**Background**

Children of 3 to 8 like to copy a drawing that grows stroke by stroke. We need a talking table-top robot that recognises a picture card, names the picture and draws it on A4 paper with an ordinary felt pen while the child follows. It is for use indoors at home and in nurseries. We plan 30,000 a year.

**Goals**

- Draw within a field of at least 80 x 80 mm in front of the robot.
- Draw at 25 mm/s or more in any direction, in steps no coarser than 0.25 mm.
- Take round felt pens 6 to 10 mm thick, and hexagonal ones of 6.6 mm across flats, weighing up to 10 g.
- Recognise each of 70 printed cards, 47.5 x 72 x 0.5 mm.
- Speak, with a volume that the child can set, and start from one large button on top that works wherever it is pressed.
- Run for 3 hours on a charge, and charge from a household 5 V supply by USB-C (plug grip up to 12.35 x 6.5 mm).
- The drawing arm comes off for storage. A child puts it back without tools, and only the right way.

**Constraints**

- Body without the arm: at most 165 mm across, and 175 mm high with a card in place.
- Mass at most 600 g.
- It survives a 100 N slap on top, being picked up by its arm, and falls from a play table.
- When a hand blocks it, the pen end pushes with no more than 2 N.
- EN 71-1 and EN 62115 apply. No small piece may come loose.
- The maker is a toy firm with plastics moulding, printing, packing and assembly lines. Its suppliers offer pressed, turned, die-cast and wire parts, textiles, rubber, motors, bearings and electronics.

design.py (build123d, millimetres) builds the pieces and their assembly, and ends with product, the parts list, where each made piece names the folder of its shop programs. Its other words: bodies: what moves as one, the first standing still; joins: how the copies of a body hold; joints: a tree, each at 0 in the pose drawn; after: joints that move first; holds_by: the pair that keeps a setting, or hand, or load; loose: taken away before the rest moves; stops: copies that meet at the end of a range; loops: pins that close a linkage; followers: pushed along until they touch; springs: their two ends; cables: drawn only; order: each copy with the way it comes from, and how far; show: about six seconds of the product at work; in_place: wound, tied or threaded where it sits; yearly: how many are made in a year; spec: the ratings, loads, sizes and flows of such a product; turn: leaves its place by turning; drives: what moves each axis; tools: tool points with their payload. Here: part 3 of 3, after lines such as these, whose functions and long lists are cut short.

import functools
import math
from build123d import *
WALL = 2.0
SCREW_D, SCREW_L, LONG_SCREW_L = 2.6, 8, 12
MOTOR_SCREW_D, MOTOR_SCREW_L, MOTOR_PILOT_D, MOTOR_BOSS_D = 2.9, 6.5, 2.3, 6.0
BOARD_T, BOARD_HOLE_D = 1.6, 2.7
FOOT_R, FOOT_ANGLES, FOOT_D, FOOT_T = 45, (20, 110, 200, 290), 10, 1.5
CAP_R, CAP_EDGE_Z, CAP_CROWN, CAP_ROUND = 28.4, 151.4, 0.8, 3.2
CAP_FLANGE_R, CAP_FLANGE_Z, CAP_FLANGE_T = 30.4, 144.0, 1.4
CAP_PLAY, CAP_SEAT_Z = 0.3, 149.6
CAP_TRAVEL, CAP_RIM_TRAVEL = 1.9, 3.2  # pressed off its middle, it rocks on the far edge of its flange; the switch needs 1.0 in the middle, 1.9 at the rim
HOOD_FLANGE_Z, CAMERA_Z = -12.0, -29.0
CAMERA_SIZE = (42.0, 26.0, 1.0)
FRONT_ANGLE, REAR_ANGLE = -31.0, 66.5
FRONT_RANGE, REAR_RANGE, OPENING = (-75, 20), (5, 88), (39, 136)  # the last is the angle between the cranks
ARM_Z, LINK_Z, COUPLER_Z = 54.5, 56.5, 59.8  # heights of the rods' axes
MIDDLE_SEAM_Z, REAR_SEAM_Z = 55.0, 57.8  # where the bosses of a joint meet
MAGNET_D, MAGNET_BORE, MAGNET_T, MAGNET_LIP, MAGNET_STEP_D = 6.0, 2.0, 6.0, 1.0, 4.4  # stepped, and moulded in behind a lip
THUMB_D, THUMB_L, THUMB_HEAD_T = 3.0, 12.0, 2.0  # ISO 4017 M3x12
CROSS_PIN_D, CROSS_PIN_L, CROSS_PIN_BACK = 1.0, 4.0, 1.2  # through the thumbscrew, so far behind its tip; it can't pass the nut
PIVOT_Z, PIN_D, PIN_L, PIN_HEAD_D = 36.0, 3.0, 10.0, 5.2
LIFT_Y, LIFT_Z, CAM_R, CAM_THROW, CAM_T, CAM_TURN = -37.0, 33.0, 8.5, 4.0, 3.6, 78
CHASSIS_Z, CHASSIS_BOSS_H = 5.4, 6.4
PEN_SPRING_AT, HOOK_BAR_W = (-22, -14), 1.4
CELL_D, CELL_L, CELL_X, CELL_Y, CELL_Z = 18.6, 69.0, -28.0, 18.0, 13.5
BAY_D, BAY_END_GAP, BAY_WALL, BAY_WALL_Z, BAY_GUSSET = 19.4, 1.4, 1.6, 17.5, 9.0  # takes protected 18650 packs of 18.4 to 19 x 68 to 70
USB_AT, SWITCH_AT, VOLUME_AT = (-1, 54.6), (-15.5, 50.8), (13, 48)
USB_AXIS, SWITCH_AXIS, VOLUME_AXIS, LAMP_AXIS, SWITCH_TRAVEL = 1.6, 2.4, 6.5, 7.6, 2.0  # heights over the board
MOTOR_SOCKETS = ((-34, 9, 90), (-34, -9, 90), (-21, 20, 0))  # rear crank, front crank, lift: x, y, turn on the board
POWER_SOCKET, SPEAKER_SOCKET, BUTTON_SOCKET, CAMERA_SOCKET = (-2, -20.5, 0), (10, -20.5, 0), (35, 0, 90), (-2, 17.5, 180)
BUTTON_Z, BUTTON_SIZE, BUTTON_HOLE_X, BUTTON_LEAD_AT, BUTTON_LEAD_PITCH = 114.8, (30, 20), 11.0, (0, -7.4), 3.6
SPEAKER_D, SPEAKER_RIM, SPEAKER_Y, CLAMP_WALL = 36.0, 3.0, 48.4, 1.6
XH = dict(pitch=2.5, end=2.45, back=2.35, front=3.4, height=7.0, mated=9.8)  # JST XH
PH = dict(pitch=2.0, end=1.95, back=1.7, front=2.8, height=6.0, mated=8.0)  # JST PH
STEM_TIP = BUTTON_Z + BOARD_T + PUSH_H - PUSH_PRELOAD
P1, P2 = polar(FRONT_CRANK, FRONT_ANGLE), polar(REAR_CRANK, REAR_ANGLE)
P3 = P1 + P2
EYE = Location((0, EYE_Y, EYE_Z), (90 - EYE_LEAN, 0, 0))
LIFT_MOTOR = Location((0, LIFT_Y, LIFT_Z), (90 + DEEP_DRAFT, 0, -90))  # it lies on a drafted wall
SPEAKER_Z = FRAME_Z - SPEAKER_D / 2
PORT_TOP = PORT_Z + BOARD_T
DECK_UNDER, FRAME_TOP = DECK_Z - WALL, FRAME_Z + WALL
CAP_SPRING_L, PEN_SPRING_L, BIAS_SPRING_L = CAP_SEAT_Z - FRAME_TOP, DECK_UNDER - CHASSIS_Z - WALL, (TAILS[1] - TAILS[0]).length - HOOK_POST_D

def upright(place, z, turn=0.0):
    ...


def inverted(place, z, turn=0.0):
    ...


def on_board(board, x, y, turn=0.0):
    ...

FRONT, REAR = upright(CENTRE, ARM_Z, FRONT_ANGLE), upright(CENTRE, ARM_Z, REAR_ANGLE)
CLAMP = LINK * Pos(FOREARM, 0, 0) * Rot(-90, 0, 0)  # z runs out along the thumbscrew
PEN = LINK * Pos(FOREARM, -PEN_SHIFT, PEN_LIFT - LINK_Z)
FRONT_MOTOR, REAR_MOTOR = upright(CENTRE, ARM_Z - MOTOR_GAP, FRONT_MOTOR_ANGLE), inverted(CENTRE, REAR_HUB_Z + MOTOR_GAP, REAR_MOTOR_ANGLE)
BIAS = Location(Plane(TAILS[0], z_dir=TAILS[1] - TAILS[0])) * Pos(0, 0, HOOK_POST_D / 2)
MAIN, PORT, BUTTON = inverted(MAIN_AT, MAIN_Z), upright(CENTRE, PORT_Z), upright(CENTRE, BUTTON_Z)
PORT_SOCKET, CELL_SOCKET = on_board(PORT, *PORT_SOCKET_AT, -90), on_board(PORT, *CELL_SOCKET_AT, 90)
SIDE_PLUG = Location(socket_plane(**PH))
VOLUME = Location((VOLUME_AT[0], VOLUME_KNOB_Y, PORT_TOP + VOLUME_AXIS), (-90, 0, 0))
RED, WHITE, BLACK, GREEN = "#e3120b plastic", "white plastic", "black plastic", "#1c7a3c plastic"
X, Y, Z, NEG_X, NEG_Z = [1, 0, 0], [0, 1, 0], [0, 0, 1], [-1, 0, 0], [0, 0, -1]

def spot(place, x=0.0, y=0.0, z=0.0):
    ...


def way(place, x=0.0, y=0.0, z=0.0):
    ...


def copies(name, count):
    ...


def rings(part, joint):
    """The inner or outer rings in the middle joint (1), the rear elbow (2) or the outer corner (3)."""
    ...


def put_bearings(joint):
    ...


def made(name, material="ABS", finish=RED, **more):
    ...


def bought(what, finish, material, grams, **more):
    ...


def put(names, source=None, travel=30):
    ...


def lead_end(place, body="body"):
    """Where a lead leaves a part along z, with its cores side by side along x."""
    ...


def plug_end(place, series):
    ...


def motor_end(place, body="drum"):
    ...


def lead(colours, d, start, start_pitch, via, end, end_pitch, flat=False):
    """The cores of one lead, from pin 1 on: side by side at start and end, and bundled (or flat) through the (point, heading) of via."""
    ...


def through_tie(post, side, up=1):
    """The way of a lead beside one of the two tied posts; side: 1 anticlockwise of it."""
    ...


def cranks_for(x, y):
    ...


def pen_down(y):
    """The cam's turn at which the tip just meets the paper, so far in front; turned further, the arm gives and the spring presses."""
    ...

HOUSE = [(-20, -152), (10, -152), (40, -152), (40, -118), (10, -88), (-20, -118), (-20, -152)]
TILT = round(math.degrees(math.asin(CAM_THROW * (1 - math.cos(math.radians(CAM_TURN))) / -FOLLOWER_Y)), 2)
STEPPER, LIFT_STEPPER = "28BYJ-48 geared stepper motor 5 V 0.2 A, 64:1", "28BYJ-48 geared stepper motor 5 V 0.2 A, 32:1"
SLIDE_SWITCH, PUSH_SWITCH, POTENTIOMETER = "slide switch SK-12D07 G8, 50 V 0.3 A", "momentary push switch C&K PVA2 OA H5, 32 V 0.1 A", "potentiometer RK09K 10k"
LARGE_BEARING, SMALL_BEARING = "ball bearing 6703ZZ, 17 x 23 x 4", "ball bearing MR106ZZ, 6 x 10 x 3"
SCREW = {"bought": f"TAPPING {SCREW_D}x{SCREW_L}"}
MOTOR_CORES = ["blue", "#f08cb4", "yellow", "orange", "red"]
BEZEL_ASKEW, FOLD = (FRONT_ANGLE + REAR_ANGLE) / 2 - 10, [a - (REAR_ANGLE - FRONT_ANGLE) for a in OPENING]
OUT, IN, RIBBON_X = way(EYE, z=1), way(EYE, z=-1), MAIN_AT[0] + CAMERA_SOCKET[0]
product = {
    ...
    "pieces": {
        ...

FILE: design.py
        **made("Main board", "FR4", GREEN), **made("Port board", "FR4", GREEN), **made("Button board", "FR4", GREEN),
        "Crank motor": bought(STEPPER, "zinc steel", "steel", 32),
        "Crank motor shaft": bought(STEPPER, "brass", "brass", 2),
        "Lift motor": bought(LIFT_STEPPER, "zinc steel", "steel", 32),
        "Lift motor shaft": bought(LIFT_STEPPER, "brass", "brass", 2),
        "Cell": bought("lithium-ion pack 3.7 V 2600 mAh (one 18650) with protection board and NTC thermistor", "#2a6fd0 plastic", "steel", 48),
        "Camera": bought("camera module GC032A, 0.3 Mpixel serial, 3.3 V 0.15 W, with two white LEDs and flat cable", BLACK, "FR4", 3),
        "Speaker": bought("loudspeaker 36 mm 8 ohm 1 W", BLACK, "steel", 9),
        "Charging socket": bought("USB-C receptacle 6-pin, 5 V 3 A", "stainless steel", "stainless steel 304", 0.6),
        "Power switch": bought(SLIDE_SWITCH, "zinc steel", "steel", 0.5),
        "Power slider": bought(SLIDE_SWITCH, BLACK, "PA6", 0.1),
        "Volume control": bought(POTENTIOMETER, "#2f7d4a plastic", "PA6", 2),
        "Volume shaft": bought(POTENTIOMETER, BLACK, "PA6", 0.4),
        "Button switch": bought(PUSH_SWITCH, BLACK, "PA6", 0.8),
        "Button plunger": bought(PUSH_SWITCH, BLACK, "PA6", 0.1),
        "Motor socket": bought("JST XH header B5B-XH-A, 3 A", WHITE, "PA6", 0.6),
        "Motor plug": bought("JST XH plug XHP-5, 3 A", WHITE, "PA6", 0.4),
        "Power socket": bought("JST PH header B4B-PH-K, 2 A", WHITE, "PA6", 0.3),
        "Port socket": bought("JST PH header S4B-PH-K, 2 A", WHITE, "PA6", 0.3),
        "Four-pole plug": bought("JST PH plug PHR-4, 2 A", WHITE, "PA6", 0.2),
        "Button socket": bought("JST PH header B3B-PH-K, 2 A", WHITE, "PA6", 0.25),
        "Cell socket": bought("JST PH header S3B-PH-K, 2 A", WHITE, "PA6", 0.25),
        "Three-pole plug": bought("JST PH plug PHR-3, 2 A", WHITE, "PA6", 0.15),
        "Speaker socket": bought("JST PH header B2B-PH-K, 2 A", WHITE, "PA6", 0.2),
        "Speaker plug": bought("JST PH plug PHR-2, 2 A", WHITE, "PA6", 0.1),
        "Camera socket": bought("flat-cable connector 10-pole, 1.0 pitch", WHITE, "PA6", 0.3),
        "Pen": bought("felt pen, hexagonal 6.6 x 137", BLACK, "PP", 5),
        "Magnet": bought(f"stepped neodymium ring magnet {MAGNET_D:g} x {MAGNET_BORE:g} x {MAGNET_T:g}, magnetised after moulding", "nickel", "steel", 1.0),
        "Tilt pin": bought(f"round-head pin with a grooved neck, {PIN_D:g} x {PIN_L:g}", "steel", "steel", 0.75),
        "Crank bearing inner ring": bought(LARGE_BEARING, "steel", "steel", 1.4), "Crank bearing outer ring": bought(LARGE_BEARING, "steel", "steel", 2.6),
        "Pivot bearing inner ring": bought(SMALL_BEARING, "steel", "steel", 0.25), "Pivot bearing outer ring": bought(SMALL_BEARING, "steel", "steel", 0.55),
        "Cable tie": bought("cable tie 100 x 2.5", WHITE, "PA6", 0.2),
        "Foot": {"bought": f"FOOT {FOOT_D}x{FOOT_T}"},
        "Clamp nut": {"bought": "ISO4032 M3"},
        "Thumbscrew": {"bought": f"ISO4017 M3x{THUMB_L:g}"},  # drilled across its tip
        "Cross pin": bought(f"slotted spring pin {CROSS_PIN_D:g} x {CROSS_PIN_L:g} (ISO 8752)", "steel", "steel", 0.02),
        "Pivot screw": bought(f"washer-head tapping screw {SCREW_D} x {SCREW_L}", "zinc steel", "steel", 0.6,
                              threads=[{"male": True, "d": SCREW_D, "pitch": -1.0, "from": [0, 0, 0], "to": [0, 0, -SCREW_L]}]),
        "Motor screw": {"bought": f"TAPPING {MOTOR_SCREW_D}x{MOTOR_SCREW_L}"},
        "Eye screw": {"bought": f"TAPPING {SCREW_D}x{LONG_SCREW_L}"},
        **{f"{use} screw": SCREW for use in ("Lid", "Chassis", "Cover", "Port board", "Frame", "Button board", "Main board", "Speaker", "Body", "Camera")},
    },
    "bodies": {
        "body": ["Base-1"],
        "cam": ["Lift motor shaft-1", "Lift cam-1"],
        "drum": ["Drum-1", "Drum lid-1", *copies("Crank motor", 2), *copies("Motor screw", 4), *copies("Lid screw", 3), *copies("Crank bearing outer ring", 2)],
        "front arm": ["Crank motor shaft-1", "Crank-1", "Crank bearing inner ring-1", "Magnet-1", "Magnet-3", "Front arm-1", "Pivot screw-1", *rings("inner", 1)],
        "rear arm": ["Crank motor shaft-2", "Rear crank-1", "Crank bearing inner ring-2", "Magnet-2", "Magnet-4", "Rear arm-1", "Pivot screw-2", *rings("inner", 2)],
        "long link": ["Long link-1", "Joint cap-1", "Pivot screw-3", *rings("outer", 1), *rings("inner", 3), "Clamp nut-1", "Thumbscrew-1", "Clamp knob-1", "Cross pin-1", "Pen-1"],
        "coupler": ["Coupler-1", "Joint cap-2", "Joint cap-3", *rings("outer", 2), *rings("outer", 3)],
        "cap": ["Cap-1"],
        "plunger": ["Button plunger-1"],
        "slider": ["Power slider-1"],
        "volume knob": ["Volume shaft-1", "Volume knob-1"],
        "card": ["Card-1"],
    },
    "joins": [
        ["Eye ring-1", "Eye mount-1", "glue"], ["Eye lens-1", "Eye ring-1", "glue"], ["Reader window-1", "Camera hood-1", "glue"],
        ["Lift cam-1", "Lift motor shaft-1", "press"], ["Volume knob-1", "Volume shaft-1", "press"],
        ["Crank-1", "Crank motor shaft-1", "press"], ["Crank bearing inner ring-1", "Crank-1", "press"], ["Crank bearing outer ring-1", "Drum-1", "press"],
        ["Rear crank-1", "Crank motor shaft-2", "press"], ["Crank bearing inner ring-2", "Rear crank-1", "press"], ["Crank bearing outer ring-2", "Drum lid-1", "press"],
        *[[ring, link, "press"] for k, link in enumerate(("Front arm-1", "Rear arm-1", "Long link-1"), 1) for ring in rings("inner", k)],
        *[[ring, link, "press"] for k, link in enumerate(("Long link-1", "Coupler-1", "Coupler-1"), 1) for ring in rings("outer", k)],
        *[[pin, "Chassis-1", "press"] for pin in copies("Tilt pin", 2)],
        ["Crank-1", "Magnet-1", "overmould"], ["Rear crank-1", "Magnet-2", "overmould"], ["Front arm-1", "Magnet-3", "overmould"], ["Rear arm-1", "Magnet-4", "overmould"],
        # The magnets draw each taper home. The front pair has its north pole outward, the rear pair inward.
        ["Magnet-1", "Magnet-3", "magnet"], ["Magnet-2", "Magnet-4", "magnet"],
        ["Joint cap-1", "Long link-1", "press"], ["Joint cap-2", "Coupler-1", "press"], ["Joint cap-3", "Coupler-1", "press"],
        ["Clamp knob-1", "Thumbscrew-1", "overmould"], ["Cross pin-1", "Thumbscrew-1", "press"], *[[tie, "Base-1", "tie"] for tie in copies("Cable tie", 2)],
        *[[sticker, "Base-1", "glue"] for sticker in (*copies("Foot", 4), *copies("Cell pad", 3))],
        *[[part, "Port board-1", "solder"] for part in ("Charging socket-1", "Power switch-1", "Volume control-1", "Port socket-1", "Cell socket-1")],
        *[[part, "Main board-1", "solder"] for part in (*copies("Motor socket", 3), "Power socket-1", "Button socket-1", "Speaker socket-1", "Camera socket-1")],
        ["Button switch-1", "Button board-1", "solder"],
        # Each plug holds by its maker's friction catch
        *[[f"Motor plug-{k}", f"Motor socket-{k}", "press"] for k in (1, 2, 3)],
        ["Four-pole plug-1", "Power socket-1", "press"], ["Four-pole plug-2", "Port socket-1", "press"], ["Three-pole plug-1", "Button socket-1", "press"],
        ["Three-pole plug-2", "Cell socket-1", "press"], ["Speaker plug-1", "Speaker socket-1", "press"],
    ],
    "joints": [
        {"name": "pen lift", "type": "hinge", "on": "body", "moves": "cam", "at": spot(LIFT_MOTOR), "axis": way(LIFT_MOTOR, z=-1), "range": [0, CAM_TURN]},
        {"name": "tilt", "type": "hinge", "on": "body", "moves": "drum", "at": [0, 0, PIVOT_Z], "axis": X, "range": [0, TILT]},
        {"name": "front crank", "type": "hinge", "on": "drum", "moves": "front arm", "at": spot(FRONT), "axis": Z, "range": [round(a - FRONT_ANGLE, 1) for a in FRONT_RANGE],
         "after": {"rear crank": -6}},
        {"name": "rear crank", "type": "hinge", "on": "drum", "moves": "rear arm", "at": spot(REAR), "axis": Z, "range": [round(a - REAR_ANGLE, 1) for a in REAR_RANGE],
         "after": {"front crank": -6}},
        {"name": "middle joint", "type": "hinge", "on": "front arm", "moves": "long link", "at": [P1.X, P1.Y, MIDDLE_SEAM_Z], "axis": Z, "range": FOLD},
        {"name": "rear elbow", "type": "hinge", "on": "rear arm", "moves": "coupler", "at": [P2.X, P2.Y, REAR_SEAM_Z], "axis": NEG_Z, "range": FOLD},
        # The cap also rocks, 3 degrees any way; only its straight travel is listed
        {"name": "button", "type": "slide", "on": "body", "moves": "cap", "at": [0, 0, CAP_FLANGE_Z], "axis": NEG_Z, "range": [0, CAP_TRAVEL]},
        {"name": "switch", "type": "slide", "on": "body", "moves": "plunger", "at": [0, 0, STEM_TIP], "axis": NEG_Z, "range": [0, CAP_TRAVEL]},
        {"name": "power", "type": "slide", "on": "body", "moves": "slider", "at": [*SWITCH_AT, PORT_TOP + SWITCH_AXIS], "axis": X, "range": [0, SWITCH_TRAVEL],
         "holds_by": ["Power switch-1", "Power slider-1"]},
        {"name": "volume", "type": "hinge", "on": "body", "moves": "volume knob", "at": spot(VOLUME), "axis": Y, "range": [-140, 140], "holds_by": ["Volume control-1", "Volume shaft-1"]},
        {"name": "card", "type": "slide", "on": "body", "moves": "card", "at": spot(EYE), "axis": way(EYE, y=1), "range": [0, 50], "loose": True},
    ],
    "loops": [{"between": ["coupler", "long link"], "at": [P3.X, P3.Y, REAR_SEAM_Z], "axis": Z}],
    "followers": [{"joint": "tilt", "between": ["Drum-1", "Lift cam-1"], "toward": 1}, {"joint": "switch", "between": ["Button plunger-1", "Cap-1"], "toward": -1}],
    "stops": [{"joint": "button", "at": 0, "between": ["Cap-1", "Shell-1"]}, {"joint": "button", "at": CAP_TRAVEL, "between": ["Cap-1", "Head frame-1"]},
              *[{"joint": "power", "at": at, "between": ["Power slider-1", "Power switch-1"]} for at in (0, SWITCH_TRAVEL)]],

    "springs": [{"copy": "Cap spring-1", "from": ["body", [0, 0, FRAME_TOP]], "to": ["cap", [0, 0, CAP_SEAT_Z]]},
                {"copy": "Pen spring-1", "from": ["body", [*PEN_SPRING_AT, CHASSIS_Z + WALL]], "to": ["drum", [*PEN_SPRING_AT, DECK_UNDER]]},
                {"copy": "Bias spring-1", "from": ["front arm", spot(BIAS)], "to": ["rear arm", spot(BIAS, z=BIAS_SPRING_L)]}],
    # The cranks have their rated torque up to 20 degrees a second, the drawing speed; they run faster with the pen up.
    "drives": [
        {"joint": "front crank", "by": ["Crank motor-1", "Crank motor shaft-1"], "rated": 0.034, "peak": 0.04, "speed": 60, "brake": False},
        {"joint": "rear crank", "by": ["Crank motor-2", "Crank motor shaft-2"], "rated": 0.034, "peak": 0.04, "speed": 60, "brake": False},
        {"joint": "pen lift", "by": ["Lift motor-1", "Lift motor shaft-1"], "rated": 0.017, "peak": 0.02, "speed": 120, "brake": False},
    ],
    "tools": [{"on": "Pen-1", "at": spot(PEN), "payload_kg": 0.01}],
    # Rails. VBUS 5 V 2 A: USB-C socket to the charger (0.6 A) on the port board.
    # VBAT 3.7 V, 1.7 A at most: cell, by its three-core lead (plus, minus, thermistor) and a 2 A resettable fuse, to the charger.
    # VSYS: the higher of VBUS and VBAT, by two MOSFETs, so that the charger feeds the cell alone.
    # VSW: VSYS through the MOSFET that the power switch works, by the four-core harness (VSW, ground, 3.3 V, volume) to the main board; the switch cuts every drive.
    # +5V 0.6 A: step-up converter, for the motors. +3V3 0.15 A: controller, flash, camera.
    # The controller reads VSW: it warns at 3.5 V, and at 3.3 V or when idle it lifts the pen, shuts off converter, amplifier and camera, and sleeps until the cap is pressed.
    # Front crank, rear crank, lift: four low-side MOSFETs each (1.4 A; two coils of 0.1 A are on), by five-core leads. No brakes, no encoders.
    # Speaker: PAM8302 on VSW, by two cores. Cap button: a controller input, by three cores. Camera and lamps: ten-core flat cable.
    # Each lead from base to head is tied to a post, and its slack hangs in the bay beside the drum. It is plugged in while the head lies beside the base.
    "cables": [
        *lead(MOTOR_CORES, 1.0, motor_end(FRONT_MOTOR), 1.0,
              [((-32, 20, 33), (-0.4, 0.9, 0.5)), *through_tie(0, 1), ((-37.5, 26.5, 58), (-1, -1, 0)), ((-41.5, 22.5, 50), NEG_Z), ((-45, 18.5, 26), (-1, -1.3, 0)),
               ((-49, 13, 40), Z), ((-47, 12, 80), Z), ((-37, 10.5, 90), (1, 0, 0.1))], plug_end(on_board(MAIN, *MOTOR_SOCKETS[1]), XH), XH["pitch"]),
        *lead(MOTOR_CORES, 1.0, motor_end(REAR_MOTOR), 1.0,
              [((-32, -8, 82), (0, -1, -0.2)), ((-24, -27, 77), (0.3, -1, -0.4)), ((-23.5, -39, 66), (0, -0.1, -1)), *through_tie(1, 1, -1), ((-31, -43, 27), (-1, 0, 0)),
               ((-39, -39, 40), Z), ((-41, -32, 72), (0, 0.4, 1)), ((-38, -13, 89), (0.6, 0.8, 0.1))], plug_end(on_board(MAIN, *MOTOR_SOCKETS[0]), XH), XH["pitch"]),
        *lead(MOTOR_CORES, 1.0, motor_end(LIFT_MOTOR, "body"), 1.0,
              [((0, -19.4, 4.9), Y), ((0, -16, 9), Z), ((-2.5, -14.5, 15.5), (-0.7, 0.3, 0.7)), ((-9, -14, 18), (-1, -0.2, 0)), ((-22, -20.5, 21), (-1, -0.5, 0.4)), ((-32, -26, 32), (-0.4, -0.5, 0.9)), *through_tie(1, -1),
               ((-37.5, -26.5, 58), (-1, 1, 0)), ((-41.5, -22.5, 50), NEG_Z), ((-45, -18.5, 34), (-1, 1.3, 0)), ((-49, -14, 46), Z), ((-48, -20, 87), (0.2, -0.2, 1)),
               ((-39, -23, 94), X), ((-23, -22, 90), (1, 0.3, 0))], plug_end(on_board(MAIN, *MOTOR_SOCKETS[2]), XH), XH["pitch"]),
        *lead(["red", "black", "white"], 1.2, lead_end(Location((CELL_X + CELL_L, CELL_Y, BAY_WALL_Z + 2), (0, 90, 90))), 1.2,
              [((48, 24, 24), (0, 0.8, 0.6)), ((39, 34, 29), (-1, 0.3, 0.2))], plug_end(CELL_SOCKET * SIDE_PLUG, PH), PH["pitch"]),
        *lead(["red", "black", "orange", "white"], 1.2, plug_end(PORT_SOCKET * SIDE_PLUG, PH), PH["pitch"],
              [((-29, 43, 36), (0.1, 0, 1)), *through_tie(0, -1), ((-29, 44, 58), (-1, 0.4, 0)), ((-37, 42, 48), (-0.2, -0.2, -1)), ((-41, 36, 28), (-1, -1, 0)),
               ((-45, 30, 42), Z), ((-41, 26, 80), (0.3, -0.1, 1)), ((-24, 23, 90), X), ((-5, 22, 91), X)], plug_end(on_board(MAIN, *POWER_SOCKET), PH), PH["pitch"]),
        *lead(["red", "black"], 1.0, lead_end(Location((0, SPEAKER_Y - 2.3, SPEAKER_Z - 12), (90, 0, 0))), 4.0, [((10, 31, 92), (0.5, -0.8, -0.1))],
              plug_end(on_board(MAIN, *SPEAKER_SOCKET), PH), PH["pitch"]),
        *lead(["orange", "white", "black"], 0.9, lead_end(upright(BUTTON_LEAD_AT, BUTTON_Z + BOARD_T)), BUTTON_LEAD_PITCH,
              [((3, -13, 123), (0.5, -1, 0)), ((20, -12, 120), (1, 0.3, -0.2)), ((43, -1, 114), (1, 0.1, -0.3)), ((50.5, 0.5, 103), NEG_Z), ((45.5, 1, 92), NEG_X)],
              plug_end(on_board(MAIN, *BUTTON_SOCKET), PH), PH["pitch"]),
        # One flat cable, in line with its socket and untwisted; its fold lets it be plugged before the main board goes up on its posts. Drawn core by core
        *lead(["#d8a030"] * 10, 0.3, lead_end(EYE * inverted((RIBBON_X, -9), CAMERA_Z - CAMERA_SIZE[2], 180)), 1.0,
              [((RIBBON_X, y, z), heading) for y, z, heading in ((-31, 90, NEG_Z), (-31, 78, NEG_Z), (-28, 75, Y), (-25, 78, Z), (-25, 101, Z))],
              lead_end(on_board(MAIN, *CAMERA_SOCKET) * Pos(0, -1, 1.25) * Rot(90, 0, 0)), 1.0, flat=True),
    ],
    "order": [
        {"group": "port board", "steps": [put("Port board-1"), put(["Charging socket-1", "Port socket-1", "Cell socket-1"], Z), put(["Power switch-1", "Power slider-1"], Z),
                                          put(["Volume control-1", "Volume shaft-1"], Z), put("Volume knob-1", Y), put("Three-pole plug-2", X), put("Four-pole plug-2", NEG_X)]},
        {"group": "main board", "steps": [put("Main board-1"), put([*copies("Motor socket", 3), "Power socket-1", "Button socket-1", "Speaker socket-1", "Camera socket-1"], NEG_Z)]},
        {"group": "button board", "steps": [put("Button board-1"), put(["Button switch-1", "Button plunger-1"], Z)]},
        # Cranks, arms and the clamp knob come out of their moulds with magnet or screw in them, and the plugs come on their leads
        {"group": "front crank", "steps": [put("Magnet-1"), put("Crank-1", way(FRONT, x=-1))]},
        {"group": "rear crank", "steps": [put("Magnet-2"), put("Rear crank-1", way(REAR, x=-1))]},
        # Each crank is pressed on its own motor in full view; the lid then only has to find the drum's three posts
        {"group": "lid", "steps": [put("Drum lid-1"), put(["Crank bearing inner ring-2", "Crank bearing outer ring-2"], NEG_Z), put(["Crank motor-2", "Crank motor shaft-2"], Z),
                                   put(["Motor screw-3", "Motor screw-4"], Z), put("@rear crank", NEG_Z)]},
        {"group": "drum", "steps": [put("Drum-1"), put(["Crank bearing inner ring-1", "Crank bearing outer ring-1"], Z), put(["Crank motor-1", "Crank motor shaft-1"], NEG_Z),
                                    put(["Motor screw-1", "Motor screw-2"], NEG_Z), put("@front crank", Z), put("Bias spring-1", Z), put("@lid", Z), put(copies("Lid screw", 3), Z)]},
        {"group": "works", "steps": [put("Chassis-1"), put(["Lift motor-1", "Lift motor shaft-1"], way(LIFT_MOTOR, z=-1), 50), put(["Motor screw-5", "Motor screw-6"], way(LIFT_MOTOR, z=-1), 50),
                                     put("Lift cam-1", way(LIFT_MOTOR, z=1)), put("Pen spring-1", Z, 45),
                                     put("@drum", Z), put("Tilt pin-1", NEG_X), put("Tilt pin-2", X),
                                     # The bezel goes over one plug, then the other; one arm holds it while the other lowers the works into the base
                                     {"put": ["Slot bezel-1"], "turn": {"at": [0, 0, 0], "axis": Z, "angle": BEZEL_ASKEW},
                                      "path": [[0, 0, -1.2], *[way(Rot(0, 0, BEZEL_ASKEW), *move) for move in ((24, 0), (18, 13), (7, 0), (20, -20), (20, 0))]]}]},
        {"group": "camera", "steps": [put("Camera hood-1"), put("Reader window-1", OUT), put("Camera-1", IN), put(copies("Camera screw", 2), IN)]},
        {"group": "eye", "steps": [put("Eye ring-1"), put("Eye lens-1", IN)]},
        {"group": "speaker", "steps": [put("Speaker clamp-1"), put("Speaker-1", Z, 45)]},
        {"group": "head", "steps": [put("Shell-1"), put("Cap-1", NEG_Z, 100), put("Cap spring-1", NEG_Z, 100), put("Head frame-1", NEG_Z, 100), put(copies("Frame screw", 4), NEG_Z, 85),
                                    put("@button board", NEG_Z, 80), put(copies("Button board screw", 2), NEG_Z, 80), put("@speaker", NEG_Z, 80), put(copies("Speaker screw", 2), NEG_Z, 80),
                                    put("Eye mount-1", OUT), {"put": ["@camera"], "path": [way(EYE, z=-8), [0, 0, -70]]}, put(copies("Eye screw", 2), OUT), put("@eye", OUT),
                                    put("@main board", NEG_Z, 70), put(copies("Main board screw", 4), NEG_Z, 70),
                                    put([*copies("Motor plug", 3), "Four-pole plug-1", "Three-pole plug-1", "Speaker plug-1"], NEG_Z, 60)]},
        {"group": "front arm", "steps": [put("Magnet-3"), put("Front arm-1", way(FRONT, x=1))]},
        {"group": "rear arm", "steps": [put("Magnet-4"), put("Rear arm-1", way(REAR, x=1))]},
        {"group": "thumbscrew", "steps": [put("Thumbscrew-1"), put("Clamp knob-1", way(CLAMP, z=1))]},
        {"group": "long link", "steps": [put("Long link-1"), *put_bearings(1), put("Clamp nut-1", Z), put("@thumbscrew", way(CLAMP, z=1)), put("Cross pin-1", Z)]},
        {"group": "coupler", "steps": [put("Coupler-1"), *put_bearings(2), *put_bearings(3)]},
        put("Base-1"), put(copies("Cell pad", 3), Z, 70), put("Cell-1", Z, 70), put("Cell cover-1", Z, 60), put(copies("Cover screw", 2), Z, 60),
        {"put": ["@port board"], "path": [[0, -9.5, 0], [0, 0, 45]]}, put(copies("Port board screw", 2), Z, 50),
        put("@works", Z, 65), put(copies("Chassis screw", 4), NEG_Z), {"put": copies("Cable tie", 2), "in_place": "tied"},
        put("@head", Z, 40), put(copies("Body screw", 3), NEG_Z, 70), put(copies("Foot", 4), NEG_Z),
        put("@front arm", way(FRONT, x=1)), put("@rear arm", way(REAR, x=1)), put("@long link", Z), put("@coupler", Z),
        put(copies("Pivot screw", 3), Z), put(copies("Joint cap", 3), Z),
        put("Pen-1", Z, 70), put("Card-1", way(EYE, y=1), 70),
    ],
    "show": [
        {"move": {"power": SWITCH_TRAVEL}, "seconds": 0.2}, {"move": {"button": CAP_TRAVEL}, "seconds": 0.2}, {"move": {"button": 0}, "seconds": 0.2},
        {"move": cranks_for(*HOUSE[0]), "seconds": 0.8}, {"move": pen_down(HOUSE[0][1]), "seconds": 0.45},
        *[{"move": cranks_for(x, y) | pen_down(y), "seconds": 0.55, "steady": True} for x, y in HOUSE[1:]],
        {"move": {"pen lift": 0}, "seconds": 0.4}, {"move": {"front crank": 9, "rear crank": 18.5}, "seconds": 1.2},
    ],
    "spec": {"grams": 485, "volts": 3.7, "watts": 3, "run_hours": 3,
             # A slap on the cap, and the robot picked up by its arm
             "loads": [{"on": "Cap-1", "newtons": 100, "way": NEG_Z, "at": [0, 0, CAP_EDGE_Z + CAP_CROWN]},
                       {"on": "Front arm-1", "newtons": 5.3, "way": Z, "at": [P1.X, P1.Y, ARM_Z]}]},
}
